We're a small start-up selling to university labs and robotics courses, and they keep asking for a small humanoid that walks on a bench: gait trials, balance work, gestures. I'd like you to design it. It needs 36 driven axes, with five fingers on each hand that move separately. Plan on 20 robots a year. The first few have to be with users soon, and we'll surely change things after they've had them. It's a mid-priced product: cost matters, but a cheap robot that can't hold its own weight is no use to anyone.

Standing straight it has to go into a flight case with 650 x 300 x 200 mm inside, and it should stay under 4 kg so one person can catch it. It works indoors on dry, flat floors. It must stand on one leg with the knee somewhat bent, squat on both legs, and hold 50 g in each hand with the arm straight out. Give it 0.4 hours on its own batteries at an average of 60 W, and let people charge it without taking it apart.

Our software runs on a single-board computer of 85 x 56 mm, with four M2.5 holes on 58 x 49 mm. It goes on board, and the network socket must be reachable with everything closed. Students will drop this robot, so a broken limb part should come off with hand tools. It should also look finished, with no bare electronics on show.

The designer's answer:

**What the stance asks of the joints**

I plan on 3.3 kg, or 32.4 N. The servos make 1.7 kg of that, the batteries 0.22 kg.

- One leg, hip roll: with the hips 82 mm apart, the weight hangs 41 mm inside the standing hip. 32.4 N x 0.041 m = 1.3 N m. The lifted leg hangs further out, so I allow 1.7 N m, still to be tested.
- One leg, knee bent 35°: with a thigh of 76 mm and a shin of 135 mm, the knee stands 29 mm off the line from hip to ankle. 32.4 x 0.029 = 0.94 N m.
- Two-leg squat at 110°: that offset is 74 mm. Shins and feet hold at least 0.65 kg that the knees don't carry, so each knee takes 13 N x 0.074 m = 0.96 N m.
- Arm level with 50 g: the load sits 220 mm from the shoulder. With servos and structure I estimate 0.44 N m.

**Getting 36 axes into 650 mm**

1. **Axes.** Six a leg, three in the trunk, four an arm, five a hand and three for the head make 36.

2. **Servo sizes.** One type throughout would be simpler, but one strong enough for the hips is needlessly heavy in the arms. I buy five types:

| Type | Number | Rated / stall, N m | Where |
|---|---|---|---|
| Strong | 3 | 2.0 / 5.0 | hip rolls, trunk pitch |
| Heavy | 9 | 1.0 / 2.5 | hip pitch, knee, both ankle axes, trunk roll |
| Light | 12 | 0.6 / 1.5 | pelvis yaws, arms, neck yaw |
| Small | 2 | 0.3 / 0.9 | head pitch and roll |
| Micro | 10 | 0.05 / 0.15 | fingers |

   The trunk pitch is strong because a bow with loaded arms out takes an estimated 1.2 N m, more than a heavy servo's rating.

3. **Crossed axes at hips and waist.** With roll and pitch servos stacked tail down, their axes lie at least 12 + 39 = 51 mm apart. Over hips and waist that adds 102 mm to a 563 mm robot, which no longer fits the case. I put the roll servo behind the pitch servo, so that both axes cross in one point. The price is a unit some 80 mm deep.

4. **Ankle pitch from the shin.** The same crossed unit at the ankle would reach 61 mm behind it, past a heel that ends at 48 mm. The pitch servo therefore sits 58 mm below the knee, where the knee servo's tail and its own half width take 39 + 18 = 57 mm. A crank and a heel arm of 33 mm form a parallelogram with the calf link. At 45° the link's lever is 23 mm, so stall puts 2.5 / 0.0233 = 107 N into it. Two plain bushes of 6 x 4 mm see 107 / 48 = 2.2 MPa.

**Carrying weight without loading the servos' outputs**

5. **Skeleton of bent 5052-H32 sheet.** A printed skeleton would save the brackets. But PA12 has about a fortieth of aluminium's stiffness, so a 3 mm yoke would need about 10 mm. Leg frames are 1.5 mm; foot, shoulder and elbow brackets are 2 mm.

6. **Yokes of 3 mm.** On one leg the front ear of a hip yoke carries 32.4 x 58/80 = 23.5 N, 40 mm from the yaw axis: 0.94 N m. Across the 8 mm centre hole 17 mm of width is left, so the bending stress is 940 / (17 x 3²/6) = 37 MPa against a yield of about 190. Sheet of 1.5 mm would see 147 MPa before any fall.

7. **Two-sided joints.** At hips, knees, elbows, shoulder roll, trunk and head tilt, the bracket is screwed to the horn on one side and runs on an acetal idler on the other. Shoulder pitch, arm yaw and neck yaw hang on their horns alone. Heavy horns have four M2 screws on a 16 mm circle and strong ones eight, so both see 78 N a screw at stall.

8. **Yaw bearings.** The light yaw servos have no bearing fit for the robot's weight. Each pelvis yaw runs in a 25 x 32 x 4 mm ball bearing, bonded into a milled 6061 plate. A turned hub between yoke and horn takes the weight to the bearing, so the servo mainly gives torque. On one leg that bearing also takes the hip roll's moment as tilt, for which I allow 1.7 N m; what its play leaves to the horn is to be tested.

**Hands and covers**

9. **Tendons.** A micro servo is 12.2 mm wide and a finger 10.4 mm, so the servos sit in palm and wrist. A tendon closes each finger and an elastic cord opens it. If all three joints curl 90° they take 21.2 mm of tendon, or 258° on a 4.7 mm radius, within the servo's 270° if slack and stretch stay under 1 mm. Rated torque at the knuckle is 0.05 x 3/4.7 = 0.032 N m. Holding 50 g at a 41 mm fingertip takes 0.020 N m, before the elastic's share.

10. **Covers of laser-sintered PA12**, mostly 1.6 mm thick. At 20 robots a year, moulds for some forty printed shapes would never pay, and each would freeze a shape that users are about to change. Filament printing needs supports inside the deep shells; powder doesn't.

**Power and leads**

11. **A battery in each sole.** Two packs of 11.1 V and 1.3 Ah hold 28.9 Wh, or 0.48 h at 60 W. The chest is full of servos, and the soles keep the mass low. In return, a straight leg held level costs the hip 0.28 N m for its pack. An opening under the toes leads to the plug, for charging in place.

12. **Backpack.** The interface board stays on the chest; the computer sits in the lid, joined by one flat lead. The network socket faces a window in the side.

13. **Fourteen servo chains**, each with its own three-wire lead. Their fuses aren't in the model yet. Looms run inside and behind the limbs, with a loop at each moving joint. At the waist the legs' looms pass a lined 14 x 12 mm slot.

**How the pieces are made**

- Brackets and backpack: laser-cut, bent, then anodised or painted. Horn holes are 2.1 mm, because they set each joint's zero.
- Covers, palms, fingers and the short blocks that join servos: sintered PA12. Bush seats are reamed.
- Pelvis plates: milled. Hubs, eye rings, idlers, ankle pins and spools: turned. Link shafts: drawn bar, tapped.
- Sole pads, battery pads and eye lenses: laser-cut.
- Bought: servos, packs, computer, inertial module, bearings, bushes, switch, screws, spring pins, standoffs, inserts and clinch nuts. The interface board is made to order.

**Order of assembly and service**

1. Bond bearings and hubs, screw the yaw servos between the plates, and lower the pelvis cover over them.
2. Screw on the yokes, then hang the paired hip and waist servos in them.
3. Build each leg on the bench and hang it on its hip; fit thigh cover, shin shell and calf link.
4. Build the chest, set it on the waist, close its covers and add the backpack.
5. Fit the arms with their finished hands, then neck, face and skull.

Four screws free a sole and its battery; four free the backpack's lid.

**Check against the brief**

- 36 axes, fingers separate: met.
- Case: met. Standing straight it is 563 mm high, about 260 wide and about 162 deep with the loom behind the hips.
- Under 4 kg: 3.3 kg estimated, to be weighed. At 3.5 kg the one-leg case would use all of the knee's rating, and the deepest squat slightly more.
- One leg, knee bent: met by calculation at 30° for the knee (0.81 of 1.0 N m), with the weight within 31 mm of the ankle. The hip roll's allowed 1.7 of 2.0 N m is still to be tested. 35° takes 0.94 N m and is to be tested. A deep squat on one leg exceeds the rating.
- Two-leg squat: met by calculation to 90° of knee bend, 0.86 of 1.0 N m. The full 110° takes 0.96 N m and is to be tested; its last 18° need thigh and toes lifted.
- 50 g, arm straight out: shoulder torque met by estimate, 0.44 of 0.6 N m. With the arm out sideways the pitch servo's horn also takes about 0.6 N m of tilt, with no second bearing; that and the finger grip are to be tested.
- 0.4 h at 60 W: 0.48 h on paper, but not shown. It takes 83% of the nominal charge; what the packs give down to cut-off has to be measured, and may call for larger ones.
- Charging in place: not shown. The 26 x 24 mm opening leaves fingers only 8 mm on either side of the plug, so it must grow, or the plug needs a pull tab.
- Computer: met. Its 85 x 56 mm fit the lid's 96 x 59 mm, on M2.5 standoffs at 58 x 49 mm.
- Network socket: met, through a 14 x 16 mm window. The USB sockets face the lid's own side wall, so using them means unscrewing the computer.
- Hand-tool repair: met for the limbs, though a new finger link needs its pins driven out and its elastic glued again. The pelvis bearings are bonded.
- No bare electronics on show: met for the boards. Servo cases and some leads can be seen behind the legs and hips, and leads at the shoulders and elbows. The buyer has to be asked whether they may show; if not, they need covers.
- Walking, and surviving a drop: to be tested.
- Cost: not costed. That takes quotes and a target price from the buyer.
- First robots soon: no moulds to wait for, but delivery times are still to be asked.

Other weak spots: toes drop only 20° before the ankle servo nears the shin shell. There are no brakes, so the robot sinks when power is cut. Still open with the buyer: a strap to hold it, or a switch that lets it crouch first. On full packs (12.6 V) the chains with light servos draw up to 3.3 A with all their servos stalled, just over the 3 A planned for their fuses. Before the board is ordered, the fuse curves must be checked against the servos' 2 s overload cut.

design.py (build123d, millimetres) builds the pieces and their assembly, and ends with product, the parts list, where each made piece names the folder of its shop programs. Its other words: bodies: what moves as one, the first standing still; joins: how the copies of a body hold; joints: a tree, each at 0 in the pose drawn; loops: pins that close a linkage; couples: gears, screws, belts and cables; cables: drawn only; order: each copy with the way it comes from, and how far; show: about six seconds of the product at work; yearly: how many are made in a year; spec: the ratings, loads, sizes and flows of such a product; drives: what moves each axis; tools: tool points with their payload; balances: it walks, flies, swims or balances. Part 1 of 4:

FILE: design.py
"""Small humanoid biped with 36 axes: bus servos in bent aluminium brackets, under printed covers.

The robot faces -y and its left is +x. Each piece is drawn round the centre of its own joint."""
import math
from collections import defaultdict, namedtuple
from contextlib import contextmanager
from functools import cache

from build123d import *


Ear = namedtuple("Ear", "u v r")  # a circle that an outline wraps; (u, v) is a corner and (u, v, r) a rounded one
Servo = namedtuple("Servo", "width core nose tail side horn pcd holes")

# ---- Stock, fits and fastenings
THIN, THICK, SKIN = 1.5, 2, 1  # sheet; its bends have a radius of one thickness
YOKE_T, YOKE_BEND = 3, 4  # sheet and inside radius of the hip and waist yokes
WALL = 1.6  # printed covers
PLAY = 0.2  # between a printed piece and what it lies against
LUG = 2.3  # printed lug under a countersunk screw
M2, M2_CLOSE, M2_FREE, M2_SUNK = 2, 2.1, 2.4, 4.5  # the close holes are drilled in a jig, and set a bracket on its horn
M25, M3, M3_CLOSE, M3_FREE = 2.5, 3, 3.2, 3.4
PILOT, TAPPING_FREE, TAPPING_HEAD, TAPPING_L = 1.7, 2.5, 4.8, 9.5  # for 2.2 tapping screws
NUT_HOLE, NUT_SHANK, NUT_D, NUT_H = 3.8, 0.6, 5.6, 1.4  # self-clinching nut M2 for thin sheet
BOSS = 5.6  # round a tapping screw
INSERT_D, INSERT_L = 4, 4
EAR_HOLE, IDLER_D, IDLER_L, IDLER_HEAD, IDLER_SINK = 8, 7.8, 4, 6, 1.8
LEAD_IN = 0.3
BEARING_BORE, BEARING_D, BEARING_W, BOND = 25, 32, 4, 0.03  # ball bearing 6705 of the pelvis's yaw joints, bonded in both seats
PIVOT_D, PIVOT_FLANGE, PIVOT_FLOAT = 7.96, (11, 1), 0.1  # the ankle's pivot pins
BUSH_BORE, BUSH_D, BUSH_L, BUSH_FLANGE, SHAFT_D, SHAFT_TAP = 6.04, 8, 3, (12, 1), 6, 7  # the calf link's bearings: a 6 E10 bush on 6 h9 bar
PLUG_L, PLUG_W, PLUG_H = 10, 4.2, 6.5  # socket for a three-way JST EH plug, which ends flush with it

# ---- Bus servos: the axis is z, the horn is at +z and the tail points to +x
HEAVY = Servo(width=36, core=26, nose=12, tail=39, side=15, horn=22, pcd=16, holes=4)
STRONG = HEAVY._replace(holes=8)
LIGHT = Servo(width=32, core=24, nose=11.5, tail=38.5, side=13.5, horn=22, pcd=16, holes=4)
SMALL = Servo(width=20, core=20, nose=9.5, tail=24.5, side=8, horn=16, pcd=12, holes=4)
FLANGE, FLANGE_T, CROWN, SPAN = 16, 4, 18, 20.5  # from the servo's middle to its flange faces, raised middle and horn face
CROWN_W, CROWN_END = 20, 32
ROWS = (6.5, 14.5, 22.5, 30.5)  # flange holes, from the axis
END_ROW, END_SIDE = 36, 8
SOCKET_ROW = 18.5
SMALL_FACE, SMALL_SEAT, SMALL_SPAN, SMALL_ROW, SMALL_SOCKET = 11.5, 12, 14.5, 22.5, (13.5, 6)
HORN_FREE, HORN_BORE = 11.4, 23.5  # radius that a cover leaves round a horn, and the hole that a plate leaves
CASE_SEAM = 8  # from the middle to the seams of the three-part case

# ---- Micro servos (9 g): the ears' underside is z = 0
MICRO_L, MICRO_W, MICRO_EARS, MICRO_EAR_T, MICRO_HOLES = 22.8, 12.2, 32.3, 2.5, 27.8
MICRO_UP, MICRO_DOWN, MICRO_OFF = 6.8, 15.9, 5.3
MICRO_COLLAR, MICRO_COLLAR_D, MICRO_SPLINE, MICRO_TOP = 10.8, 11.6, 4.8, 13.8
MICRO_EAR_HOLE, MICRO_PILOT, MICRO_LEAD = 2, 1.5, -11.4  # the lead leaves the short end at that height
MICRO_SHIFT = 0.6  # a servo goes into its window so far off its seat, with its flat lead laid against its end
SPOOL_D, SPOOL_RIM, SPOOL_GRIP, SPOOL_L = 9, 12.2, 2.5, 3.7  # the rims stand well over the tendon, which leaves at a slant
SPOOL_TIE, SPOOL_TIE_R = 1, SPOOL_D / 2 - 0.4  # the tendon comes up through this hole and is clamped under the screw

# ---- Skeleton, standing straight, from the middle between the hips
HIP_X, THIGH, SHIN, ANKLE_H = 41, 76, 135, 63
YAW_Y = 18  # hip and trunk yaw axes
YOKE_H, YOKE_FRONT, YOKE_REAR, YOKE_W = 27, -22, 58, 25
HUB_T = 2  # of a yaw hub, between yoke and horn
PELVIS_Z = YOKE_H + YOKE_T + HUB_T + SPAN  # middle of the three yaw servos
WAIST_Z = 2 * PELVIS_Z
ROLL_Y = YOKE_REAR - SPAN  # middle of the roll servo of a hip or the waist
SHOULDER_Y, SHOULDER_Z = -8, 63  # from the waist pivot
ARM_X, ARM_RISE = 106, 24
UPPER_ARM, ELBOW_H = 78, 28
NECK_Z = 121  # head pivot, from the waist pivot

# ---- Pelvis
PELVIS_HALF, PELVIS_FRONT, PELVIS_REAR, PELVIS_LOW, PELVIS_TOP = 60, -23, 39, 33.4, 72.4
PELVIS_RIB = [(12.5, PELVIS_TOP), (5.5, 22)]
PELVIS_RIB_Y = -27
PELVIS_MOUTH = [(41, -17), (42, 4), (18, 34)]
PELVIS_SCREWS = [(20.5, -18.4), (20.5, 33)]
PELVIS_BEVEL = 3.8
PLATE_T, HOUSING_D, HOUSING_SHOULDER, HUB_RIM = 2, 35, 30, (27, 0.3)  # pelvis plates, their bearing housings, and the hubs' shoulder
PELVIS_NOTCH = (36, 22, 48.5)  # half width, front and floor of the room in which the waist's leads swing

# ---- Hip and waist units
UNIT_HALF, UNIT_TOP = SPAN - 0.4, 14
FRAME_HALF, FRAME_LOW = FLANGE + LUG, -34
COVER_EAR, BAND_X, BAND_H = 14.5, 18, 10
YOKE_SKIN, ELBOW_SKIN, ROOF_GAP = 1.8, 2.5, 8  # covers over the ears; the roofs end so far before and behind the yaw axis
BAND_SCREW_X = 15.2
YOKE_WAY, WAIST_WAY, HIP_WAY = (7, 36, 48), (17.6, 35, 50), (1, 13)  # cable ways in the waist yoke, the waist covers and the inner hip covers
LINER_T = 0.8

# ---- Thigh
EAR_R = 11.5
THIGH_WEB, THIGH_WEB_Z = -27.5, (-35, -66)
THIGH_HALF, THIGH_FRONT, THIGH_TOP = 25.3, -32, -31
THIGH_SCREW = (-20, -68)

# ---- Shin and ankle drive
CRANK_Z, CRANK_R, CRANK_WEB, CRANK_H = -58, 33, 20, 16
LINK_R, BLOCK_R, BLOCK_LIP = 7, 6.5, 15
LINK_WEB = ((41.5, -56), (47.5, -90))
SHIN_WEB, SHIN_WEB_Z = -27, (-77, -100)
SHIN_SCREW = (9, -80.5)
BLOCK_SCREW_X = 13
GUARD_HALF = 33
GUARD_SIDE = [(-39, 13), (5, 13), (11.5, 8.5), (14.5, 0), (12, -13), (-36, -36), (-45, -33), (-53, -11)]
SHIN_SIDE = [(-39, -12), (12, -9), (32, -43), (7, -144), (0, -148), (-8, -144), (-29.4, -115), (-44, -73), (-43, -30)]
SHIN_FRONT = [(28.2, 0), (28.2, -60), (25, -148)]
SHIN_MOUTH_Z, PROW = -114.5, 0.09

# ---- Foot
ANKLE_WEB = -15
SOLE_TOP, SOLE_FLOOR, PAD_T = -42, 3.4, 1
SOLE_PLAN = [(22, -88), (34, -57), (34, 40), (27, 48)]
UPPER_PLAN = [(21, -86.5), (32.5, -56.5), (32.5, 39), (26, 46.5)]
UPPER_SIDE = [(-87, -50), (-87, -42), (-82, -38), (-33, -22), (33, -22), (44, -34), (47, -42), (47, -50)]
UPPER_FRONT = [(32.5, -50), (32.5, -42), (31, -34), (22, -22)]
TONGUE_SIDE = [(-23, -24), (-23, -7), (-27, -7), (-44, -26)]
FOOT_PLATE_Z, FOOT_WAY = -31, (6, 27, 33.5)  # half width, front and rear of the battery lead's hole
FOOT_SCREWS, SPACER_SCREW = [(21.5, -30), (21.5, 26)], (7, 11)
BATTERY, BATTERY_Y, FOAM_T = (34, 70, 24), -5, 6  # the foam is squeezed by a third
PLUG_WINDOW = (13, -70, -46)  # half width, front and rear of the opening under the toes, through which the pack is unplugged

# ---- Chest, from the waist pivot
DECK_Z, CAGE_X, CAGE_Y = 81, 56.5, 31
CAGE_KNEE, CAGE_FOOT = 40, (34.5, 0)
TRUSS_Y, TRUSS_KNEE, TRUSS_FOOT = -31.5, 36, (-21, 0)
TRUSS_WINDOWS = [[(50, 72, 1), (50, 46, 1), (9, 46, 1)], [(37, 74, 1), (3, 74, 1), (3, 52, 1)]]
TRUSS_SCREW, BRACE_SCREW = (40, -25), (10, 42)
CHEST_HALF, CHEST_TOP, CHEST_LOW, CHEST_CREASE, CHEST_REAR = 60, 86, -8.5, 35, 34.3
CHEST_SIDE = [(-37, CHEST_TOP), (CHEST_REAR, CHEST_TOP), (CHEST_REAR, 40), (20, CHEST_LOW), (-25, CHEST_LOW), (-37, CHEST_CREASE)]
CHEST_FRONT = [(CHEST_HALF, CHEST_TOP), (CHEST_HALF, CHEST_CREASE + 1), (35, CHEST_LOW)]
BREAST_Y, CHEST_SLOT = -41, (21, 24)
CHEST_SCREW = (28.5, -4.5)
GUIDE_X, GUIDE_Y, GUIDE_SCREW_X, GUIDE_PITCH, GUIDE_H = 53, 1, 47, 26, 13
IMU_Z, IMU_PITCH, IMU_GAP = 66, 14, 3
SWITCH_X, SWITCH_DROP, SWITCH_HOLE, SWITCH_DEEP, SWITCH_TAB, SWITCH_PITCH = 35.5, 14.5, 23, 17, 8, 7
PACK_HALF, PACK_Y, PACK_Z = 48, (32.5, 65), (45, 104)  # inside of the backpack
PACK_SCREW_Y, PACK_SCREW_Z, PACK_HANG = 39.5, (55, 96), (16.3, 74)
PACK_SLOT, PACK_SLOT_Y = 2.8, (45, 51.5, 58)
PACK_NOTCH = (21.5, 62, 53)  # room for the waist and its looms
PACK_MOUTH, PACK_ARM_WAY = (41, 55.5), (30, 44, 42)  # openings for the leads, under the front plate and in the floor
PACK_PEEP = (6.5, 87)  # diameter and height of the round hole in the left side
COMPUTER, COMPUTER_X, COMPUTER_HOLES, COMPUTER_EDGE = (85, 56), -7, (58, 49), 3.5  # Raspberry Pi outline and holes
NETWORK_PORT, SCREEN_PORT = (-18, 16), (-0.5, 15)  # middle and width of its Ethernet and HDMI sockets
BOARD, BOARD_T, BOARD_CORNER, BOARD_HOLE, BOARD_Z = (88, 45), 1.6, 3, 2.7, 79.5  # interface board
BOARD_SCREWS = [(39, 19), (-39, 19), (-39, -19), (39, -19), (-1, 3)]
STANDOFF_D, STANDOFF_L, SHORT_STANDOFF_L = 4.2, 5, 4  # self-clinching; the computer stands on the short ones, so that its USB sockets clear the interface board's inductors
LOOM_U, LOOM_V = {"left": -17, "right": 15}, (-7.4, -2.4, 2.6, 7.6, 13.3)  # two columns of plugs on the interface board, whose u points to the robot's right
LOOMS = {side: (first, f"{side} hip roll", f"{side} hip pitch", f"{side} ankle", f"{side} battery") for side, first in (("left", "trunk yaw"), ("right", "trunk roll"))}
PORTS = {**{name: (LOOM_U[side], v) for side, names in LOOMS.items() for name, v in zip(names, LOOM_V)},
         **{name: (11 * k - 19.5, -12.5) for k, name in enumerate(("left shoulder", "left elbow", "neck", "trunk pitch", "right elbow", "right shoulder"))},
         "left hand": (-14.7, -19), "switch": (0, -19), "inertial module": (9, -19), "right hand": (25.4, -19), "computer": (28.5, 13)}
ARM_WAY, NECK_WAY = (53.5, 77.5), (-19.2, 4, 6.6)  # cable holes in the chest's back and in its deck

# ---- Head, from its pivot
COLLAR_D, COLLAR_EAR = 48, 1.8
COLLAR_RIM = [(-24, 10), (-6, 23), (7, 24), (11, 30)]
HEAD_HALF, HEAD_FRONT, HEAD_BACK, HEAD_BELT = 41, -52, 34, 24
HEAD_CROWN = (-7, 63, 3.2, 1.85, 1.9)  # y and z of the pole; how full the sides, front and back run up to it
HEAD_CHIN = (-35, -26.5, 2.3, 2.4, 2.3)
HEAD_FULL = (3.6, 2.8)  # of a level section, in front and behind
NECK_HOLE = [(-35, 39, -37, 48.5), (2, 25.5, -25, 27.5)]  # height, half width, front and back: what the collar sweeps
HEAD_SEAM = 2
EYE_X, EYE_Y, EYE_Z, EYE_D, EYE_T, EYE_PLUG, LENS_D, LENS_T = 23.5, -42.5, 25, 14.5, 4, 9, 8, 2
EYE_DISH, EYE_BLEND = (17, 22.5, -60, 23.5), 3  # radius and centre, and the blend round the rim
MOUTH = (21, 1.8, -12)
NECK_EAR, NOD_ROLL_Y, NOD_SEAT, HEAD_WEB = 9, -23, 15, 34
HEAD_SCREW_Y, SKULL_SCREW = (5, 11.5), (26, 36)

# ---- Arm
SHOULDER_X = CAGE_X + SPAN - FLANGE  # horn face
SHOULDER_WEB, SHOULDER_EAR = 24, 11
CAP_HALF, CAP_EDGE = 25.8, 6
CAP_FRONT = [(-60, -70), (42, -12), (22, 11), (14, 20.5), (4, 25), (-6, 25), (-12, 22), (-60, -20)]
CAP_MOUTH = [(-44.7, -42), (-39, -46), (22, 6.5)]
CAP_SCREWS = [(-33, -21), (-21, -13)]
SLEEVE_FRONT = [(12, 13.5), (17.8, 7), (20.5, -35), (20.5, -76.6)]
SLEEVE_PROW, SLEEVE_BUMP, SLEEVE_REAR, SLEEVE_BEVEL = -24, -35, 40.5, 7.5
SLEEVE_WAYS, ELBOW_WAY = (-16, -59), (18, 11.5, 5.6)  # heights of the cable slots, and the size of the elbow's
ELBOW_BAND_X, ELBOW_BAND_H = 17.4, 6.2  # the band is lower, so that the elbow bends to 110 degrees
FOREARM_HALF, FOREARM_END = 17.8, -47
FOREARM_FRONT = [(7, 13.5), (14.5, 10), (FOREARM_HALF, 2), (FOREARM_HALF, -39), (17, FOREARM_END)]
FOREARM_SCREW = (12.4, -42.4)

# ---- Left hand, from the elbow; its back faces +x
HAND_Y, WRIST_HALF, HAND_HALF, PALM_X = -3, 17.8, 22.3, -7
PALM_SIDE = [(14, FOREARM_END - PLAY), (14, -70), (15, -76), (15, -106), (3, -120), (-4.5, -120), (-4.5, -114), (PALM_X, -108), (PALM_X, FOREARM_END - PLAY)]
WRIST_FLARE = (-69, -76)
MICRO_PITCH, WRIST_SERVO, HAND_SERVO = 12.5, (0, -60.8), (4, -91)  # x of the ears and z of the group's middle
KNUCKLE_Z, FINGER_PITCH, FINGER_W, FINGER_R, FINGER_L, TIP_L, TONGUE_W = -120, 11.2, 10.4, 4.5, 14, 13, 3.4
PIN_D, PIN_L, PIN_TIGHT, PIN_FREE = 1.5, 10, 1.45, 1.8  # the spring pin is drawn as fitted; free, it measures 1.7
TENDON_Y, TENDON_HOLE, TENDON_GROOVE, TENDON_HUB = 3, 1.4, 1.2, 2.3
TIE_Y = 2.1  # the holes in which the cords end lie deeper, where a finger tip and the ball of the thumb taper
INDEX_EYE, THUMB_EYE = (-13.2, -23.5, -76, -79), (-8.8, -23.5, -76, -84)  # x, y, top and bottom of two tendons' guides
KNOT_D, KNOT_DEEP, ELASTIC_KNOT, TENDON_KNOT, GLUE_X = 2.4, 7, 6.8, 9.8, 7.6  # knots in the palm and in a finger tip, and a link's glue hole, from their pins
ELASTIC_STRETCH, ELASTIC_LEVER = 0.1, 2.8  # with the finger straight
LEAD_GROOVE = (9.4, 12.8, 4)  # from x to x, and depth: the finger servos' leads run in it
KNUCKLE_GROOVE = (2.4, 10.5)  # width at the knuckles and length of the wedges between the fingers
THUMB_AT, THUMB_SLANT, THUMB_SPREAD = (-11, -29, -87), 58, 60

RANGE = {"hip yaw": (-45, 45), "hip roll": (-15, 45), "hip pitch": (-30, 95), "knee": (0, 110),
         "ankle pitch": (-20, 45),  # at 22 degrees toes down the roll servo meets the shin shell
         "ankle roll": (-25, 25), "trunk yaw": (-60, 60), "trunk roll": (-20, 20), "trunk pitch": (-15, 30),
         "shoulder pitch": (-140, 140), "shoulder roll": (0, 90), "arm yaw": (-90, 90), "elbow": (0, 110),
         "finger": (0, 90), "neck yaw": (-80, 80), "neck roll": (-20, 20),
         "neck pitch": (-30, 15)}  # at 16 degrees down the chin meets the chest
TRUNK_POSE = {"trunk yaw": -31, "trunk roll": 2, "trunk pitch": 9, "neck yaw": 0, "neck pitch": -3, "neck roll": -1}
LIMB_POSE = {"hip yaw": (-3, 24), "hip roll": (-2, 1), "hip pitch": (-8, 16), "shoulder pitch": (67, 67), "shoulder roll": (28, 0), "arm yaw": (23, 88), "elbow": (79, 75)}
LEFT_KNEE, FIST, THUMB = 6, 71, 62


# ======================================================================== features
X, Y, Z = Vector(1, 0, 0), Vector(0, 1, 0), Vector(0, 0, 1)
FAR = 200
CUT, KEEP = Mode.SUBTRACT, Mode.INTERSECT


def sin(degrees):
    return math.sin(math.radians(degrees))


def cos(degrees):
    return math.cos(math.radians(degrees))


def both(lo, hi):
    """A span and its mirror image."""
    return [(lo, hi), (-hi, -lo)]


def flipped(points):
    return [Ear(-p.u, p.v, p.r) if isinstance(p, Ear) else (-p[0], *p[1:]) for p in points]


def whole(half):
    """A symmetric outline from its right half."""
    return [*half, *flipped(half)[::-1]]


def pairs(points):
    return [*points, *flipped(points)]


def rectangle(u0, u1, v0, v1, r=0):
    return [(u0, v0, r), (u1, v0, r), (u1, v1, r), (u0, v1, r)]


def strip(half, lo, hi):
    """A sharp rectangle, symmetric about the second axis."""
    return whole([(half, lo), (half, hi)])


def slot(a, b, width):
    return [Ear(*a, width / 2), Ear(*b, width / 2)]


def horn_holes(u=0, v=0, servo=LIGHT):
    turns = [45 + k * 360 / servo.holes for k in range(servo.holes)]
    return [(u + servo.pcd / 2 * cos(turn), v + servo.pcd / 2 * sin(turn)) for turn in turns]


def anticlockwise(points):
    area = sum(a[0] * b[1] - b[0] * a[1] for a, b in zip(points, [*points[1:], points[0]]))
    return list(points) if area >= 0 else list(points[::-1])


def outline(points):
    """A face of lines and tangent arcs, through corners, rounded corners and ears."""
    points, circles = anticlockwise(points), []
    for before, p, after in zip([points[-1], *points], points, [*points[1:], points[0]]):
        centre, r = Vector(p[0], p[1]), p[2] if len(p) > 2 else 0
        if r and not isinstance(p, Ear):
            a, b = ((Vector(q[0], q[1]) - centre).normalized() for q in (before, after))
            centre, r = centre + (a + b).normalized() * (r / sin(a.get_angle(b) / 2)), math.copysign(r, b.cross(a).Z)
        circles.append((centre, r))
    lines = []
    for (c1, r1), (c2, r2) in zip(circles, [*circles[1:], circles[0]]):
        way, lean = (c2 - c1).normalized(), max(-1, min(1, (r1 - r2) / (c2 - c1).length))
        out = way * lean + way.cross(Z) * math.sqrt(1 - lean ** 2)
        lines.append((c1 + out * r1, c2 + out * r2, Z.cross(out)))
    edges = []
    for (a, b, way), (c, _, _) in zip(lines, [*lines[1:], lines[0]]):
        if (b - a).length > 1e-5:
            edges.append(Edge.make_line(a, b))
        if (c - b).length > 1e-5:
            edges.append(Edge.make_tangent_arc(b, way, c))
    return Face(Wire(edges))


def across(axis, at):
    """The sketch plane at that place and the way its axis points. Across x a sketch is (y, z), across y (x, z), across z (x, y)."""
    plane, way = {"x": (Plane.YZ, X), "y": (Plane.XZ, Y), "z": (Plane.XY, Z)}[axis] if isinstance(axis, str) else (axis, axis.z_dir)
    return plane.offset(at * way.dot(plane.z_dir)), way


def pad(axis, lo, hi, *outlines, mode=Mode.ADD):
    """Extrudes outlines from lo to hi along an axis."""
    plane, way = across(axis, lo)
    extrude([plane * outline(points) for points in outlines], amount=hi - lo, dir=way, mode=mode)


def pocket(axis, lo, hi, *outlines):
    pad(axis, lo, hi, *outlines, mode=CUT)


def block(x0, x1, y0, y1, z0, z1, mode=Mode.ADD):
    pad("z", z0, z1, rectangle(x0, x1, y0, y1), mode=mode)


def boss(axis, lo, hi, d, centres=((0, 0),), mode=Mode.ADD):
    plane, way = across(axis, lo)
    extrude([plane * Face(Wire.make_circle(d / 2, Plane((u, v, 0)))) for u, v in centres], amount=hi - lo, dir=way, mode=mode)


def bore(axis, lo, hi, d, centres=((0, 0),)):
    boss(axis, lo, hi, d, centres, CUT)


def countersink(axis, face, to, centres, deeper=0, d=M2_FREE):
    """Holes for countersunk M2 screws, from a face to the depth at to."""
    plane, way = across(axis, face)
    r = M2_SUNK / 2 + deeper
    cones = [Solid.make_cone(r, 0.5, r - 0.5, Plane(plane.from_local_coords((u, v, 0)), z_dir=way * (to - face))) for u, v in centres]
    add(cones, mode=CUT)
    bore(axis, min(face, to), max(face, to), d, centres)


def lead_in(axis, face, to, d, centres=((0, 0),)):
    """A bore from a face to the depth at to, with a chamfer at its mouth."""
    plane, way = across(axis, face)
    add([Solid.make_cone(d / 2 + LEAD_IN, d / 2 - LEAD_IN, 2 * LEAD_IN, Plane(plane.from_local_coords((u, v, 0)), z_dir=way * (to - face))) for u, v in centres], mode=CUT)
    bore(axis, min(face, to), max(face, to), d, centres)


def insert_holes(axis, face, inward, centres=((0, 0),)):
    lead_in(axis, face, face + inward * (INSERT_L + 1), INSERT_D, centres)


def horn_seat(axis, lo, hi, u=0, v=0, servo=LIGHT):
    """The hole for an idler or a horn's middle screw, and the close holes for the horn."""
    bore(axis, lo, hi, EAR_HOLE, [(u, v)])
    bore(axis, lo, hi, M2_CLOSE, horn_holes(u, v, servo))


def bent(axis, lo, hi, path, t, radius=None):
    """Sheet of thickness t that lies to the left of a path, bent at each of its corners."""
    spots = [Vector(*p) for p in path]
    lefts = [Z.cross((b - a).normalized()) for a, b in zip(spots, spots[1:])]
    near, far, r = [], [], radius or t
    for p, a, b in zip(spots, [lefts[0], *lefts], [*lefts, lefts[-1]]):
        turn, q = a.cross(b).Z, p + (a + b) * (t / (1 + a.dot(b)))
        radii = (0, 0) if abs(turn) < 1e-6 else (r + t, r) if turn > 0 else (r, r + t)
        near.append((p.X, p.Y, radii[0]))
        far.append((q.X, q.Y, radii[1]))
    pad(axis, lo, hi, near + far[::-1])


def faceted(r, wall=0, side=(), front=(), plan=(), facets=(), prow=0):
    """A convex body within its side, front and plan outlines and further facets (three points each), with edges rounded to r.
    With wall it is the room inside. With prow the faces that look forward fall back from a middle crease at that slope."""
    planes = []
    for axis, points in (("x", side), ("y", front), ("z", plan)):
        plane, points = across(axis, 0)[0], anticlockwise(points) if points else []
        for a, b in zip(points, [*points[1:], *points[:1]]):
            a, b = plane.from_local_coords((*a, 0)), plane.from_local_coords((*b, 0))
            out = (b - a).cross(plane.z_dir).normalized()
            planes += [Plane(a, z_dir=out + X * (k * out.Y)) for k in ((prow, -prow) if prow and axis == "x" and out.Y < -0.8 else (0,))]
    core = Solid.make_box(2 * FAR, 2 * FAR, 2 * FAR, Plane((-FAR, -FAR, -FAR)))
    for plane in planes:
        core = core.split(plane.offset(-r), Keep.BOTTOM)
    for a, b, c in ([Vector(p) for p in facet] for facet in facets):
        out = (b - a).cross(c - a)
        core = core.split(Plane(a, z_dir=out * out.dot(a - core.center())).offset(-r), Keep.BOTTOM)
    return core.offset_3d([], r - wall)


def mirrored(part):
    with BuildPart() as twin:
        mirror(part, Plane.YZ, mode=Mode.ADD)
    return twin.part


def aim(at, z, x=None):
    """A place with its z and x pointing so."""
    return Location(Plane(tuple(at), x_dir=x, z_dir=z))


def slope(a, b, axis):
    """The plane of a flange that runs from a to b in a section across the axis: its x runs along that axis, its y toward b, and its z is the left of the path."""
    plane = across(axis, 0)[0]
    a, b = plane.from_local_coords((*a, 0)), plane.from_local_coords((*b, 0))
    return Plane(a, x_dir=plane.z_dir, z_dir=plane.z_dir.cross(b - a))


def cross_brace(half, top, low, bar=3):
    """The four windows of a cross-braced web."""
    middle, rise = (top + low) / 2, (top - low) / 2
    du, dv = (bar / 2 * math.hypot(half, rise) / k for k in (rise, half))
    flank = [(du, middle, 0.8), (half, top - dv, 0.8), (half, low + dv, 0.8)]
    return [flank, flipped(flank), *[[(0, middle + k * dv, 0.8), (half - du, middle + k * rise, 0.8), (du - half, middle + k * rise, 0.8)] for k in (1, -1)]]


# ======================================================================== bought pieces
def flange_holes(servo):
    return [(row, k * servo.side) for row in ROWS for k in (1, -1)] + [(END_ROW, k * END_SIDE) for k in (1, -1)]


def servo_head(servo):
    c = servo.core / 2
    return [(servo.tail, c), (6 - servo.nose, c, 3), (-servo.nose, c - 6, 3), (-servo.nose, 6 - c, 3), (6 - servo.nose, -c, 3), (servo.tail, -c)]


def bus_socket(u, v):
    """Keyed, for a JST EH plug."""
    w, l = PLUG_W / 2, PLUG_L / 2
    return [(u + du, v + dv) for du, dv in [(-w, -l), (w - 0.8, -l), (w, 0.8 - l), (w, l - 0.8), (w - 0.8, l), (-w, l)]]


def make_bus_servo_case(servo):
    w, c = servo.width / 2, servo.core / 2
    with BuildPart() as case:
        pad("z", -FLANGE, FLANGE, servo_head(servo))
        for lo, hi in both(FLANGE - FLANGE_T, FLANGE):
            pad("z", lo, hi, [(0, c), (3, w), (servo.tail - 4, w), (servo.tail, c), (servo.tail, -c), (servo.tail - 4, -w), (3, -w), (0, -c)])
        pad("z", -CROWN, -FLANGE, [Ear(0, 0, CROWN_W / 2), (CROWN_END, -CROWN_W / 2, 2), (CROWN_END, CROWN_W / 2, 2)])
        pad("z", FLANGE, CROWN, rectangle(HORN_FREE, CROWN_END, -CROWN_W / 2, CROWN_W / 2, 2))
        bore("z", FLANGE - 4, FLANGE, 6.1)
        bore("z", -CROWN, 6 - CROWN, M3)
        for lo, hi in both(FLANGE - 5, FLANGE):
            bore("z", lo, hi, M2, [p for p in flange_holes(servo) if p[0] == END_ROW])
        for lo, hi in both(FLANGE - FLANGE_T, FLANGE):
            bore("z", lo, hi, M2, [p for p in flange_holes(servo) if p[0] != END_ROW])
        for lo, hi in both(c - PLUG_H, c):
            pocket("y", lo, hi, bus_socket(SOCKET_ROW, 0))
        for lo, hi in both(CASE_SEAM - 0.2, CASE_SEAM + 0.2):
            pocket("z", lo, hi, rectangle(-FAR, FAR, -FAR, FAR))
            pad("z", lo, hi, servo_head(servo._replace(core=servo.core - 0.6, nose=servo.nose - 0.3, tail=servo.tail - 0.3)))
    return case.part


def make_bus_servo_horn(servo=LIGHT, face=FLANGE, span=SPAN):
    with BuildPart() as horn:
        boss("z", face + 0.2, span, servo.horn)
        chamfer(horn.edges().sort_by(Axis.Z)[-1], 0.3)
        boss("z", face - 3.8, face + 0.2, 6)
        bore("z", face, span, M2, horn_holes(servo=servo))
        bore("z", span - 2, span, 6)
        boss("z", span - 2, span - 0.4, 5)  # head of the middle screw
        pocket("z", span - 1.4, span, rectangle(-1.5, 1.5, -0.35, 0.35), rectangle(-0.35, 0.35, -1.5, 1.5))
    return horn.part


def make_small_servo_case():
    with BuildPart() as case:
        pad("z", -SMALL_FACE, SMALL_FACE, rectangle(-SMALL.nose, SMALL.tail, -SMALL.width / 2, SMALL.width / 2, 1.5))
        boss("z", -SMALL_SEAT, -SMALL_FACE, 10)
        bore("z", SMALL_FACE - 4, SMALL_FACE, 6.1)
        bore("z", -SMALL_SEAT, 6 - SMALL_SEAT, M3)
        for lo, hi in both(SMALL_FACE - 5, SMALL_FACE):
            bore("z", lo, hi, M2, [(SMALL_ROW, k * SMALL.side) for k in (1, -1)])
        pocket("y", -SMALL.width / 2, PLUG_H - SMALL.width / 2, *[bus_socket(SMALL_SOCKET[0], k * SMALL_SOCKET[1]) for k in (1, -1)])
    return case.part


def make_micro_servo_case():
    with BuildPart() as case:
        pad("z", -MICRO_DOWN, MICRO_UP, rectangle(-MICRO_OFF - MICRO_L / 2, MICRO_L / 2 - MICRO_OFF, -MICRO_W / 2, MICRO_W / 2, 0.8))
        chamfer(case.faces().sort_by(Axis.Z)[0].edges(), 0.5)
        pad("z", 0, MICRO_EAR_T, rectangle(-MICRO_OFF - MICRO_EARS / 2, MICRO_EARS / 2 - MICRO_OFF, -MICRO_W / 2, MICRO_W / 2, 1))
        bore("z", 0, MICRO_EAR_T, MICRO_EAR_HOLE, [(k * MICRO_HOLES / 2 - MICRO_OFF, 0) for k in (1, -1)])
        boss("z", MICRO_UP, MICRO_COLLAR, MICRO_COLLAR_D)
        boss("z", MICRO_UP, MICRO_COLLAR, 5.6, [(-6.6, 0)])
        bore("z", MICRO_COLLAR - 2, MICRO_COLLAR, MICRO_SPLINE + 0.2)
        corners = [(i * (MICRO_L / 2 - 1.9) - MICRO_OFF, k * (MICRO_W / 2 - 1.9)) for i in (1, -1) for k in (1, -1)]
        bore("z", -MICRO_DOWN, 1 - MICRO_DOWN, 2.2, corners)
        boss("z", 0.3 - MICRO_DOWN, 1 - MICRO_DOWN, 1.7, corners)  # heads of the case's screws
    return case.part


def make_micro_servo_output():
    with BuildPart() as output:
        boss("z", MICRO_COLLAR - 1.9, MICRO_TOP, MICRO_SPLINE)
        bore("z", MICRO_TOP - 4.5, MICRO_TOP, M2)
    return output.part


def make_screw(d, length, head, height, sunk=False, point=0.2):
    with BuildPart() as screw:
        with BuildSketch(Plane.XZ):
            top = [(d / 2, -height), (head / 2, 0), (0, 0)] if sunk else [(d / 2, 0), (head / 2, 0), (head / 2, 0.45 * height), (0.3 * head, height), (0, height)]
            Polygon((0, -length), (d / 2 - min(point, 0.4 * d), -length), (d / 2, point - length), *top, align=None)
        revolve(axis=Axis.Z)
        with BuildSketch(Plane.XY.offset(0 if sunk else height)):
            RegularPolygon(0.36 * d, 6)
        extrude(amount=-0.6 * height, mode=CUT)
    return screw.part


def make_pin(d, length):
    with BuildPart() as pin:
        boss("z", 0, length, d)
        chamfer(pin.edges().filter_by(GeomType.CIRCLE), d / 10)
    return pin.part


def make_sleeve_part(outer, inner, lo, hi):
    with BuildPart() as sleeve:
        boss("z", lo, hi, outer)
        bore("z", lo, hi, inner)
    return sleeve.part


def make_bearing_ring(outer):
    """One ring of a sealed ball bearing, with half of the room between the two."""
    middle = (BEARING_BORE + BEARING_D) / 2
    with BuildPart() as ring:
        add(make_sleeve_part(*((BEARING_D, middle + 0.2) if outer else (middle - 0.2, BEARING_BORE)), 0, BEARING_W))
        chamfer(ring.edges().filter_by(GeomType.CIRCLE).group_by(SortBy.RADIUS)[-1 if outer else 0], 0.2)
        for z in (0, BEARING_W - 0.2):  # the seals lie below the rings' faces
            add(make_sleeve_part(BEARING_D - 2, BEARING_BORE + 2, z, z + 0.2), mode=CUT)
    return ring.part


def make_bush():
    with BuildPart() as bush:
        boss("z", -BUSH_L, 0, BUSH_D)
        boss("z", 0, BUSH_FLANGE[1], BUSH_FLANGE[0])
        bore("z", -FAR, FAR, BUSH_BORE)
    return bush.part


def make_battery():
    with BuildPart() as battery:
        Box(*BATTERY, align=(Align.CENTER, Align.CENTER, Align.MIN))
        fillet(battery.edges(), 2)
        pocket("y", -FAR, 6 - BATTERY[1] / 2, [(-5.2, 9.4), (3.8, 9.4), (5.2, 10.8), (5.2, 13.2), (3.8, 14.6), (-5.2, 14.6)])  # keyed XT30 socket
    return battery.part


COMPUTER_SCREWS = [(i * COMPUTER_HOLES[0] / 2, k * COMPUTER_HOLES[1] / 2) for i in (1, -1) for k in (1, -1)]
HEADER_H = 2.4  # of the 40-pin header, without its pins


def make_computer():
    left, half, row = -COMPUTER_HOLES[0] / 2 - COMPUTER_EDGE, COMPUTER[1] / 2, COMPUTER_HOLES[1] / 2
    right, (network, network_w), (screen, screen_w) = left + COMPUTER[0], NETWORK_PORT, SCREEN_PORT
    with BuildPart() as computer:
        pad("z", 0, BOARD_T, rectangle(left, right, -half, half, 3))
        bore("z", 0, BOARD_T, 2.75, COMPUTER_SCREWS)
        block(-25.4, 25.4, row - 2.5, row + 2.5, BOARD_T, BOARD_T + HEADER_H)
        block(-12, 2, -4, 10, BOARD_T, BOARD_T + 1.2)  # processor
        block(screen - screen_w / 2, screen + screen_w / 2, -half, 11 - half, BOARD_T, BOARD_T + 6)
        block(screen - 7, screen + 7, -half, 8 - half, BOARD_T + 0.8, BOARD_T + 5.3, CUT)
        block(right - 19, right + 2, network - network_w / 2, network + network_w / 2, BOARD_T, BOARD_T + 13.5)
        block(right - 13, right + 2, network - 5.9, network + 5.9, BOARD_T + 2.5, BOARD_T + 11, CUT)
        for y in (1, 19):  # USB
            block(right - 15, right + 2, y - 6.6, y + 6.6, BOARD_T, BOARD_T + 15.5)
    return computer.part


def make_inertial_module():
    holes = [(0, k * IMU_PITCH / 2) for k in (1, -1)]
    with BuildPart() as module:
        pad("z", IMU_GAP, IMU_GAP + BOARD_T, rectangle(-8, 8, -10, 10, 1))
        boss("z", 0, IMU_GAP, 4, holes)
        bore("z", 0, IMU_GAP + BOARD_T, M2_FREE, holes)
        block(-2, 2, -2, 2, IMU_GAP + BOARD_T, IMU_GAP + BOARD_T + 1)  # sensor
        block(4, 8, -3, 3, IMU_GAP + BOARD_T, IMU_GAP + BOARD_T + 3)  # socket
    return module.part


def make_switch():
    """Round rocker switch, on."""
    r = SWITCH_HOLE / 2 - 0.1
    with BuildPart() as switch:
        boss("z", 0, 2.2, SWITCH_HOLE + 3)
        chamfer(switch.edges().sort_by(Axis.Z)[-1], 0.8)
        boss("z", -SWITCH_DEEP, 0, 2 * r)
        pad("y", -5, 5, [(-8, 2), (8, 2), (8, 5), (0, 2.8)])  # rocker
        pad("y", -1, 1, *[[(k * (r - 1), -WALL), (k * r, -WALL), (k * (r + 0.6), -WALL - 0.4), (k * (r - 1), -10)] for k in (1, -1)])  # snap wedges
        for x in (SWITCH_PITCH / 2, -SWITCH_PITCH / 2):  # tabs for 6.3 receptacles
            block(x - 0.4, x + 0.4, -3.15, 3.15, -SWITCH_DEEP - SWITCH_TAB, -SWITCH_DEEP)
    return switch.part


def make_clinch_nut():
    with BuildPart() as nut:
        boss("z", 0, NUT_H, NUT_D)
        boss("z", -NUT_SHANK, 0, NUT_HOLE)
        bore("z", -NUT_SHANK, NUT_H, M2)
    return nut.part


# ======================================================================== turned pieces
def make_idler():
    with BuildPart() as idler:
        boss("z", 0, IDLER_L, IDLER_D)
        chamfer(idler.edges().sort_by(Axis.Z)[0], 0.3)
        bore("z", 0, IDLER_L, M3_FREE)
        bore("z", IDLER_L - IDLER_SINK, IDLER_L, IDLER_HEAD)
    return idler.part


PIVOT_L = SPAN + THIN + PIVOT_FLOAT - CROWN


def make_ankle_pin():
    """An idler with a flange, which keeps the shin's ear on it."""
    top = PIVOT_L + PIVOT_FLANGE[1]
    with BuildPart() as pin:
        boss("z", 0, PIVOT_L, PIVOT_D)
        chamfer(pin.edges().sort_by(Axis.Z)[0], LEAD_IN)
        boss("z", PIVOT_L, top, PIVOT_FLANGE[0])
        bore("z", 0, top, M3_FREE)
        bore("z", IDLER_L - IDLER_SINK, top, IDLER_HEAD)
    return pin.part


def make_link_shaft():
    """Screwed between the calf link's ears."""
    with BuildPart() as shaft:
        boss("z", -SPAN, SPAN, SHAFT_D)
        chamfer(shaft.edges().filter_by(GeomType.CIRCLE), LEAD_IN)
        for k in (1, -1):
            with Locations(Plane((0, 0, k * SPAN), z_dir=(0, 0, k))):
                Hole(M3 / 2, SHAFT_TAP)
    return shaft.part


HUB_H, HUB_CUP = HUB_RIM[1] + BEARING_W, LIGHT.horn + 0.1


def make_yaw_hub():
    """Lies between a yoke and its horn, which it cups, and runs in the pelvis's bearing."""
    with BuildPart() as hub:
        boss("z", 0, HUB_H, BEARING_BORE - BOND)
        chamfer(hub.edges().sort_by(Axis.Z)[-1], LEAD_IN)
        boss("z", 0, HUB_RIM[1], HUB_RIM[0])
        lead_in("z", HUB_H, HUB_T, HUB_CUP)
        horn_seat("z", 0, HUB_T)
    return hub.part


SPOOL_GROOVE = (1.2, 2.7)


def make_spool():
    with BuildPart() as spool:
        boss("z", 0, SPOOL_L, SPOOL_RIM)
        with BuildSketch(Plane.XY.offset(SPOOL_GROOVE[0])):
            Circle(SPOOL_RIM)
            Circle(SPOOL_D / 2, mode=CUT)
        extrude(amount=SPOOL_GROOVE[1] - SPOOL_GROOVE[0], mode=CUT)
        bore("z", 0, SPOOL_GRIP, MICRO_SPLINE - 0.1)  # presses on the servo's 21-tooth spline
        bore("z", 0, SPOOL_L, M2_FREE)
        bore("z", 0, SPOOL_L, SPOOL_TIE, [(SPOOL_TIE_R, 0)])
    return spool.part


EYE_PLUG_L, EYE_EDGE, EYE_BORE = 2.5, 2.4, 5


def make_eye_ring():
    with BuildPart() as ring:
        boss("z", 0, EYE_T, EYE_D)
        fillet(ring.edges().sort_by(Axis.Z)[-1], EYE_EDGE)
        boss("z", -EYE_PLUG_L, 0, EYE_PLUG)
        bore("z", EYE_T - LENS_T, EYE_T, LENS_D + 0.2)
        bore("z", -EYE_PLUG_L, EYE_T, EYE_BORE)
    return ring.part


def make_eye_lens():
    with BuildPart() as lens:
        boss("z", 0, LENS_T, LENS_D)
    return lens.part


# ======================================================================== pelvis
def crown_window(x, y, way=-1):
    """Room in a plate for a light servo's raised middle; its tail points along y that way."""
    r, end = CROWN_W / 2 + 0.4, y + way * (CROWN_END + 0.4)
    return [(x - r, y), (x + r, y), (x + r, end, 1.5), (x - r, end, 1.5)]


def hung(x, rows, sides=(1, -1)):
    """Flange holes of the pelvis servo at x."""
    return [(x + k * LIGHT.side, YAW_Y - ROWS[i]) for i in rows for k in sides]


LOWER_PLATE_SCREWS = pairs(hung(HIP_X, (1, 3))) + hung(0, (2,))
UPPER_PLATE_SCREWS = pairs(hung(HIP_X, (1, 3), (-1,))) + hung(0, (1, 3))


HOUSING_H = SPAN - FLANGE + HUB_T - HUB_RIM[1]  # from the servos' face
HOUSING_SEAT, WINDOW_R = HOUSING_H - BEARING_W, 2


def plate_window(x):
    """Room for a light servo's raised middle."""
    r = CROWN_W / 2 + 0.5
    return rectangle(x - r, x + r, YAW_Y - CROWN_END - 0.5, YAW_Y, WINDOW_R)


Plate = namedtuple("Plate", "edge housings windows holes")
UPPER_EDGE = HIP_X - CROWN_W / 2 - 0.4
UPPER_HALF = [(11, PELVIS_FRONT + 4.5, 3), (17, -15.3, 4), (UPPER_EDGE, -15.3, 2), (UPPER_EDGE, 7, 3)]
UPPER_PLATE = Plate([*UPPER_HALF, Ear(0, YAW_Y, HOUSING_D / 2), *flipped(UPPER_HALF)[::-1]], (0,), [plate_window(0)], {M2_FREE: UPPER_PLATE_SCREWS})
LOWER_PLATE = Plate(whole([(PELVIS_HALF - 2.5, PELVIS_FRONT + 2, 3), Ear(HIP_X, YAW_Y, HOUSING_D / 2), (30, PELVIS_REAR - 2, 6)]), (HIP_X, -HIP_X),
                    [plate_window(HIP_X), plate_window(-HIP_X), [*plate_window(0)[:2], Ear(0, YAW_Y, CROWN_W / 2 + 0.5)]], {M2_FREE: LOWER_PLATE_SCREWS, TAPPING_FREE: pairs(PELVIS_SCREWS)})


def make_pelvis_plate(edge, housings, windows, holes):
    """Drawn from the face that lies on the servos, with a housing for the bearing round each horn."""
    axes = [(x, YAW_Y) for x in housings]
    with BuildPart() as plate:
        pad("z", 0, PLATE_T, edge)
        boss("z", 0, HOUSING_H, HOUSING_D, axes)
        bore("z", 0, HOUSING_H, HOUSING_SHOULDER, axes)
        lead_in("z", HOUSING_H, HOUSING_SEAT, BEARING_D + BOND, axes)
        pocket("z", 0, HOUSING_SEAT, *windows)
        for d, centres in holes.items():
            bore("z", 0, PLATE_T, d, centres)
    return plate.part


def make_lower_pelvis_plate():
    return make_pelvis_plate(*LOWER_PLATE)


def make_upper_pelvis_plate():
    return make_pelvis_plate(*UPPER_PLATE)


def make_pelvis_cover():
    belt = PELVIS_TOP - PELVIS_BEVEL
    shape = dict(front=whole([(PELVIS_HALF, 10), (PELVIS_HALF, belt), (PELVIS_HALF - PELVIS_BEVEL, PELVIS_TOP)]),
                 facets=[[(0, PELVIS_FRONT, belt), (9, PELVIS_FRONT, belt), (0, PELVIS_FRONT + PELVIS_BEVEL, PELVIS_TOP)]], plan=whole([(PELVIS_HALF, PELVIS_FRONT), (PELVIS_HALF, 26), (48, PELVIS_REAR)]))
    floor = PELVIS_Z - FLANGE
    with BuildPart() as room:
        add(faceted(2.5, WALL, **shape))
        boss("z", floor, PELVIS_TOP, BOSS, pairs(PELVIS_SCREWS), CUT)
        pocket("z", floor, PELVIS_TOP, *[rectangle(u - 1, u + 1, v, v + math.copysign(6, v)) for u, v in pairs(PELVIS_SCREWS)])
    with BuildPart() as crotch:  # the V rib and its keel, which the hip yokes pass
        add(faceted(1.5, front=whole(PELVIS_RIB), side=[(PELVIS_RIB_Y, 0), (PELVIS_RIB_Y, belt - 2), (PELVIS_FRONT + 2.5, PELVIS_TOP - 0.5), (-5, PELVIS_TOP - 0.5), (-5, PELVIS_LOW), (-20, 22)]))
        pocket("x", -FAR, FAR, [(FAR, PELVIS_LOW - 0.4), (PELVIS_FRONT + 1, PELVIS_LOW - 0.4), (PELVIS_FRONT + 1, belt), (PELVIS_FRONT + 6, belt + 5), (FAR, FAR)])
        bore("z", 0, PELVIS_LOW, 2 * 48.5, pairs([(HIP_X, YAW_Y)]))
    with BuildPart() as cover:
        add(faceted(2.5, **shape))
        add(room.part, mode=CUT)
        block(-FAR, FAR, -FAR, FAR, 0, PELVIS_LOW, CUT)
        add(crotch.part)
        block(-20, 20, PELVIS_FRONT + WALL, FAR, 0, PELVIS_LOW, CUT)
        pocket("z", PELVIS_TOP - 3, FAR, whole([(*p, 2) for p in PELVIS_MOUTH]))
        pocket("y", PELVIS_NOTCH[1], FAR, rectangle(-PELVIS_NOTCH[0], PELVIS_NOTCH[0], PELVIS_NOTCH[2], FAR, 4))
        bore("z", floor, floor + TAPPING_L, PILOT, pairs(PELVIS_SCREWS))
        pocket("z", PELVIS_LOW, floor + PLAY, *[turn([(HIP_X, PELVIS_FRONT + 4), (PELVIS_HALF - 2.3, PELVIS_FRONT + 4), Ear(HIP_X, YAW_Y, HOUSING_D / 2 + PLAY)]) for turn in (list, flipped)])  # rebate for the plate
    return cover.part


# ======================================================================== hip and waist units
def make_u_bracket(front, rear, height, t=THICK, radius=None):
    """A yoke with its web at that height: the idler's ear is in front, and the horn's behind."""
    with BuildPart() as yoke:
        bent("x", -YOKE_W / 2, YOKE_W / 2, [(front, 0), (front, height), (rear, height), (rear, 0)], t, radius)
        boss("y", front - t, front, YOKE_W)
        boss("y", rear, rear + t, YOKE_W)
        bore("y", -FAR, FAR, EAR_HOLE)
    return yoke.part

def make_yoke(servo=STRONG):
    with BuildPart() as yoke:
        add(make_u_bracket(YOKE_FRONT, YOKE_REAR, YOKE_H, YOKE_T, YOKE_BEND))
        countersink("y", YOKE_REAR + YOKE_T, YOKE_REAR, horn_holes(servo=servo), d=M2_CLOSE)
        horn_seat("z", YOKE_H, FAR, 0, YAW_Y)
    return yoke.part


def yoke_slot(more=0):
    half, front, rear = YOKE_WAY
    return rectangle(-half - more, half + more, front - more, rear + more, 3 + more)


def make_waist_yoke():
    with BuildPart() as yoke:
        add(make_yoke(HEAVY))
        pocket("z", YOKE_H, FAR, yoke_slot())
    return yoke.part


def make_cable_liner():
    """Covers the edge of the waist yoke's slot."""
    with BuildPart() as liner:
        pad("z", YOKE_H, YOKE_H + YOKE_T, yoke_slot(-PLAY))
        pad("z", YOKE_H - LINER_T, YOKE_H, yoke_slot(1))
        pocket("z", 0, FAR, yoke_slot(-PLAY - LINER_T))
    return liner.part


def yoke_face(top, band_x, band_h):
    return [(band_x, top, 3), (band_x, top - band_h, 2), (COVER_EAR, top - band_h - 3, 2), Ear(0, 0, COVER_EAR), *flipped([(COVER_EAR, top - band_h - 3, 2), (band_x, top - band_h, 2), (band_x, top, 3)])]


def band_screws(top, band_h):
    return pairs([(BAND_SCREW_X, top - band_h / 2)])


def make_bracket_cover(front, rear, t, skin, top, band_x, band_h):
    """Hides a yoke's front ear and the edges of its web; it slides on from the front."""
    inner = YOKE_W / 2 + PLAY
    with BuildPart() as cover:
        pad("y", front - t - skin, front - PLAY, yoke_face(top, band_x, band_h))
        fillet(cover.faces().sort_by(Axis.Y)[0].edges(), 1.2)
        band = [(inner, top), (band_x, top, 3), (band_x, top - band_h, 1.5), (inner, top - band_h)]
        pad("y", front - PLAY, rear + t, band, flipped(band))
        pocket("y", front - t - PLAY, front, [(inner, top), Ear(0, 0, inner), (-inner, top)])
        bore("y", rear + t - TAPPING_L, rear + t, PILOT, band_screws(top, band_h))
    return cover.part


def make_bracket_cap(rear, t, skin, top, band_x, band_h):
    """Closes that cover from behind and hides the horn's screws."""
    lo, hi = rear + t, rear + t + skin
    with BuildPart() as cap:
        boss("y", rear + 0.5, lo, IDLER_D)
        chamfer(cap.edges().sort_by(Axis.Y)[0], LEAD_IN)
        pad("y", lo, hi, yoke_face(top, band_x, band_h))
        fillet(cap.faces().sort_by(Axis.Y)[-1].edges(), 0.6)
        bore("y", lo, hi, TAPPING_FREE, band_screws(top, band_h))
    return cap.part


ROOF_Z = (YOKE_H + YOKE_T, YOKE_H + YOKE_T + HUB_T)
YOKE_BAND = (YOKE_T, YOKE_SKIN, ROOF_Z[1], BAND_X, BAND_H)
ELBOW_BAND = (THICK, ELBOW_SKIN, ELBOW_H + THICK + 1, ELBOW_BAND_X, ELBOW_BAND_H)


def yoke_roof(front, rear):
    """The top of a yoke's cover or cap, which leaves the bearing's housing free."""
    with BuildPart() as roof:
        pad("y", front, rear, whole([(BAND_X, 0), (BAND_X, ROOF_Z[1], 3)]))
        pocket("y", front, rear, strip(FAR, 0, ROOF_Z[0]), strip(YOKE_W / 2 + PLAY, 0, ROOF_Z[0] + PLAY))
        bore("z", 0, FAR, HOUSING_D + 0.6, [(0, YAW_Y)])
    return roof.part


def make_yoke_cover():
    with BuildPart() as cover:
        add(make_bracket_cover(YOKE_FRONT, YOKE_REAR, *YOKE_BAND))
        block(-FAR, FAR, YAW_Y - ROOF_GAP, FAR, ROOF_Z[0] - PLAY, FAR, CUT)
        bore("z", ROOF_Z[0] - PLAY, FAR, HOUSING_D + 0.6, [(0, YAW_Y)])
        add(yoke_roof(YOKE_FRONT - YOKE_T - PLAY, YAW_Y - ROOF_GAP))
        bore("y", -15, 15, 2 * math.hypot(THIGH_HALF, EAR_R + 3.2))  # the thigh's ear passes as the hip rolls
    return cover.part


def make_yoke_cap():
    with BuildPart() as cap:
        add(make_bracket_cap(YOKE_REAR, *YOKE_BAND))
        add(yoke_roof(YAW_Y + ROOF_GAP, YOKE_REAR + YOKE_T))
    return cap.part


def make_waist_cap():
    with BuildPart() as cap:
        add(make_yoke_cap())
        pocket("z", ROOF_Z[0], FAR, rectangle(-YOKE_WAY[0], YOKE_WAY[0], YAW_Y, YOKE_WAY[2], 3))  # it slides on round the leads
    return cap.part


SADDLE_WEB = (HEAVY.width / 2 + PLAY, ROLL_Y - FLANGE)
SADDLE_SCREWS = pairs([(HEAVY.side, -ROWS[0]), (HEAVY.side, -ROWS[3])])
SADDLE_LUG_SCREWS = [(HEAVY.side, -ROWS[1]), (HEAVY.side, -ROWS[2])]
FRAME_SCREWS = [(-HEAVY.side, -ROWS[0]), (-HEAVY.side, -ROWS[2])]
UNIT_SCREWS = [(HEAVY.side, -ROWS[1]), (HEAVY.side, -ROWS[2])]


def make_servo_saddle():
    """Holds the roll servo square behind the pitch servo."""
    front, rear = SADDLE_WEB
    with BuildPart() as saddle:
        pad("y", front, rear, rectangle(-FRAME_HALF, FRAME_HALF, FRAME_LOW, -3, 1))
        for lo, hi in both(FLANGE, FRAME_HALF):
            pad("x", lo, hi, [(front, -ROWS[1] + 4), (CROWN_W / 2 + 1, -ROWS[1] + 4, 2), (CROWN_W / 2 + 1, -ROWS[2] - 4, 2), (front, -ROWS[2] - 4)])
        block(-CROWN_W / 2 - PLAY, CROWN_W / 2 + PLAY, rear - CROWN + FLANGE - PLAY, rear, -CROWN_END - PLAY, 0, CUT)
        pocket("y", front, rear, rectangle(-7, 7, -26, -11, 2))
        countersink("y", front, rear, SADDLE_SCREWS)
        for k in (1, -1):
            countersink("x", k * FRAME_HALF, k * FLANGE, SADDLE_LUG_SCREWS)
    return saddle.part


PIVOT_SEAT = YOKE_FRONT + IDLER_L / 2


def make_pivot_frame():
    """The perforated frame in front of the pitch servo, which carries the roll axis's idler."""
    front, rear = YOKE_FRONT + 0.3, -HEAVY.width / 2 - PLAY
    with BuildPart() as frame:
        pad("y", front, rear, rectangle(-FRAME_HALF, FRAME_HALF, FRAME_LOW, -3, 1))
        boss("y", front, rear, 14)
        boss("y", rear, -HEAVY.core / 2 - PLAY, 9)
        for lo, hi in both(FLANGE, FRAME_HALF):
            pad("x", lo, hi, [(rear, -4), (-CROWN_W / 2 - 2, -3, 0), (-CROWN_W / 2 - 2, -ROWS[2] - 4, 2), (rear, FRAME_LOW + 1)])
        lead_in("y", front, PIVOT_SEAT, EAR_HOLE)
        insert_holes("y", PIVOT_SEAT, 1)
        pocket("y", front, rear, rectangle(-5, 5, -17, -12), rectangle(-3.5, 3.5, -10.2, -9), *[rectangle(u, u + 1.4, -19, -11) for u in (14.5, -15.9)])
        bore("y", front, rear, 1.8, [(-8, -14), (8, -14), (-8, -22), (0, -22), (8, -22)])
        for z in (-26.5, -32):  # the bar along the lower edge
            block(-FRAME_HALF, FRAME_HALF, front, front + 0.6, z - 0.4, z + 0.4, CUT)
        block(-PLUG_L / 2 - 0.5, PLUG_L / 2 + 0.5, rear - 1.6, rear, FRAME_LOW, -12, CUT)  # room for the lead
        for k in (1, -1):
            countersink("x", k * FRAME_HALF, k * FLANGE, FRAME_SCREWS)
    return frame.part


@cache
def joint_cover():
    """The +x half of the box round a hip's or the waist's two servos."""
    front, rear = YOKE_FRONT + 0.3, YOKE_REAR - 0.5
    shape = dict(front=strip(UNIT_HALF, -HEAVY.tail - 2.5, UNIT_TOP), plan=strip(UNIT_HALF, front, rear))
    with BuildPart() as room:
        add(faceted(5, 1.7, **shape))
        boss("y", ROLL_Y + FLANGE, rear, 7, UNIT_SCREWS, CUT)
    with BuildPart() as half:
        add(faceted(5, **shape))
        add(room.part, mode=CUT)
        pad("x", 0.05, FAR, [(-FAR, FAR), (rear + 1, FAR), (rear + 1, -26.5), (rear - 6, -HEAVY.tail, 5), (-11, -HEAVY.tail), (-11, -2.7), (-FAR, -2.7)], mode=KEEP)
        block(0, UNIT_HALF - 1.7, ROLL_Y - 6, ROLL_Y + FLANGE - 3, -FAR, FRAME_LOW, CUT)  # the loom leaves here
        bore("x", 15, FAR, 2 * HORN_FREE)
        bore("y", ROLL_Y, FAR, 2 * HORN_FREE)
        bore("y", -FAR, -HEAVY.core / 2, 14.4)
        countersink("y", rear, ROLL_Y + FLANGE, UNIT_SCREWS)
    return half.part


def make_outer_hip_cover_left():
    return joint_cover()


def make_outer_hip_cover_right():
    return mirrored(joint_cover())


def make_inner_hip_cover_right():
    with BuildPart() as half:
        add(joint_cover())
        pad("y", ROLL_Y + FLANGE - 3, FAR, rectangle(0, FAR, HIP_WAY[0], HIP_WAY[0] + 8), rectangle(10, FAR, *HIP_WAY, 2), mode=CUT)  # open to the seam, so that it closes round the leads
    return half.part


def make_inner_hip_cover_left():
    return mirrored(make_inner_hip_cover_right())


def make_waist_cover_right():
    with BuildPart() as half:
        add(joint_cover())
        pocket("z", 0, FAR, rectangle(-FAR, *WAIST_WAY, 2))  # open to the seam, so that it closes round the leads
    return half.part


def make_waist_cover_left():
    return mirrored(make_waist_cover_right())


# ======================================================================== leg
EAR_X = SPAN + THIN  # outside of the leg frames
THIGH_BACK = (1, -42)


def leg_web(y, top, low):
    """The front web of a leg frame with the two bends to its sides."""
    bent("z", low, top, [(SPAN, y + THIN), (SPAN, y), (-SPAN, y), (-SPAN, y + THIN)], THIN)


def make_thigh_frame():
    top, low = THIGH_WEB_Z
    with BuildPart() as frame:
        leg_web(THIGH_WEB, top, low)
        for lo, hi in both(SPAN, EAR_X):
            pad("x", lo, hi, [(THIGH_WEB + THIN, top), Ear(0, 0, EAR_R), (-3, THIGH_BACK[1], 25), Ear(0, -THIGH, EAR_R), (THIGH_WEB + 4, low - 7, 2), (THIGH_WEB + THIN, low)])
        pocket("y", -FAR, THIGH_WEB, *cross_brace(15.5, top - 4, low + 4))
        pocket("x", -FAR, FAR, [(-5, -13, 1), (-18, -34, 1), (-3, -33, 1)], [(-21, -39, 1), (-5, -38, 1), (-21, -57, 1)], [(-4.5, -44, 1), (-2, -62, 1), (-18, -62, 1)])
        for z in (0, -THIGH):
            horn_seat("x", -FAR, FAR, 0, z)
        bore("x", -FAR, FAR, NUT_HOLE, [THIGH_SCREW])
    return frame.part


def make_thigh_cover():
    web, heads, r = THIGH_WEB - THIN, EAR_X + 1.8, EAR_R + 1.7
    with BuildPart() as room:
        pad("x", -heads, heads, [(web, THIGH_WEB_Z[0] + 0.4), Ear(0, 0, EAR_R + 0.3), (40, EAR_R + 0.3), (40, -100), (web, -100)])
        for lo, hi in both(EAR_X, heads):
            pocket("x", lo, hi, rectangle(web, THIGH_SCREW[0] + 3.5, -100, THIGH_SCREW[1] + 3.5))
    with BuildPart() as cover:
        pad("x", -THIGH_HALF, THIGH_HALF, [(THIGH_FRONT, THIGH_TOP, 2), Ear(0, 0, r), (-1, THIGH_BACK[1], 25), Ear(0, -THIGH, r), (THIGH_WEB + 3, -76, 2), (THIGH_FRONT, -67, 2)])
        fillet([e for f in cover.faces().filter_by(Axis.X) for e in f.edges()], 1.2)
        add(room.part, mode=CUT)
        pocket("x", -SPAN - PLAY, SPAN + PLAY, [(web, THIGH_TOP), (-FAR, THIGH_TOP), (-FAR, FAR), (FAR, FAR), (FAR, -FAR), (web, -FAR)])
        for k in (1, -1):
            countersink("x", k * THIGH_HALF, k * EAR_X, [THIGH_SCREW])
    return cover.part


KNEE_SCREWS = pairs([(HEAVY.side, -ROWS[3])])
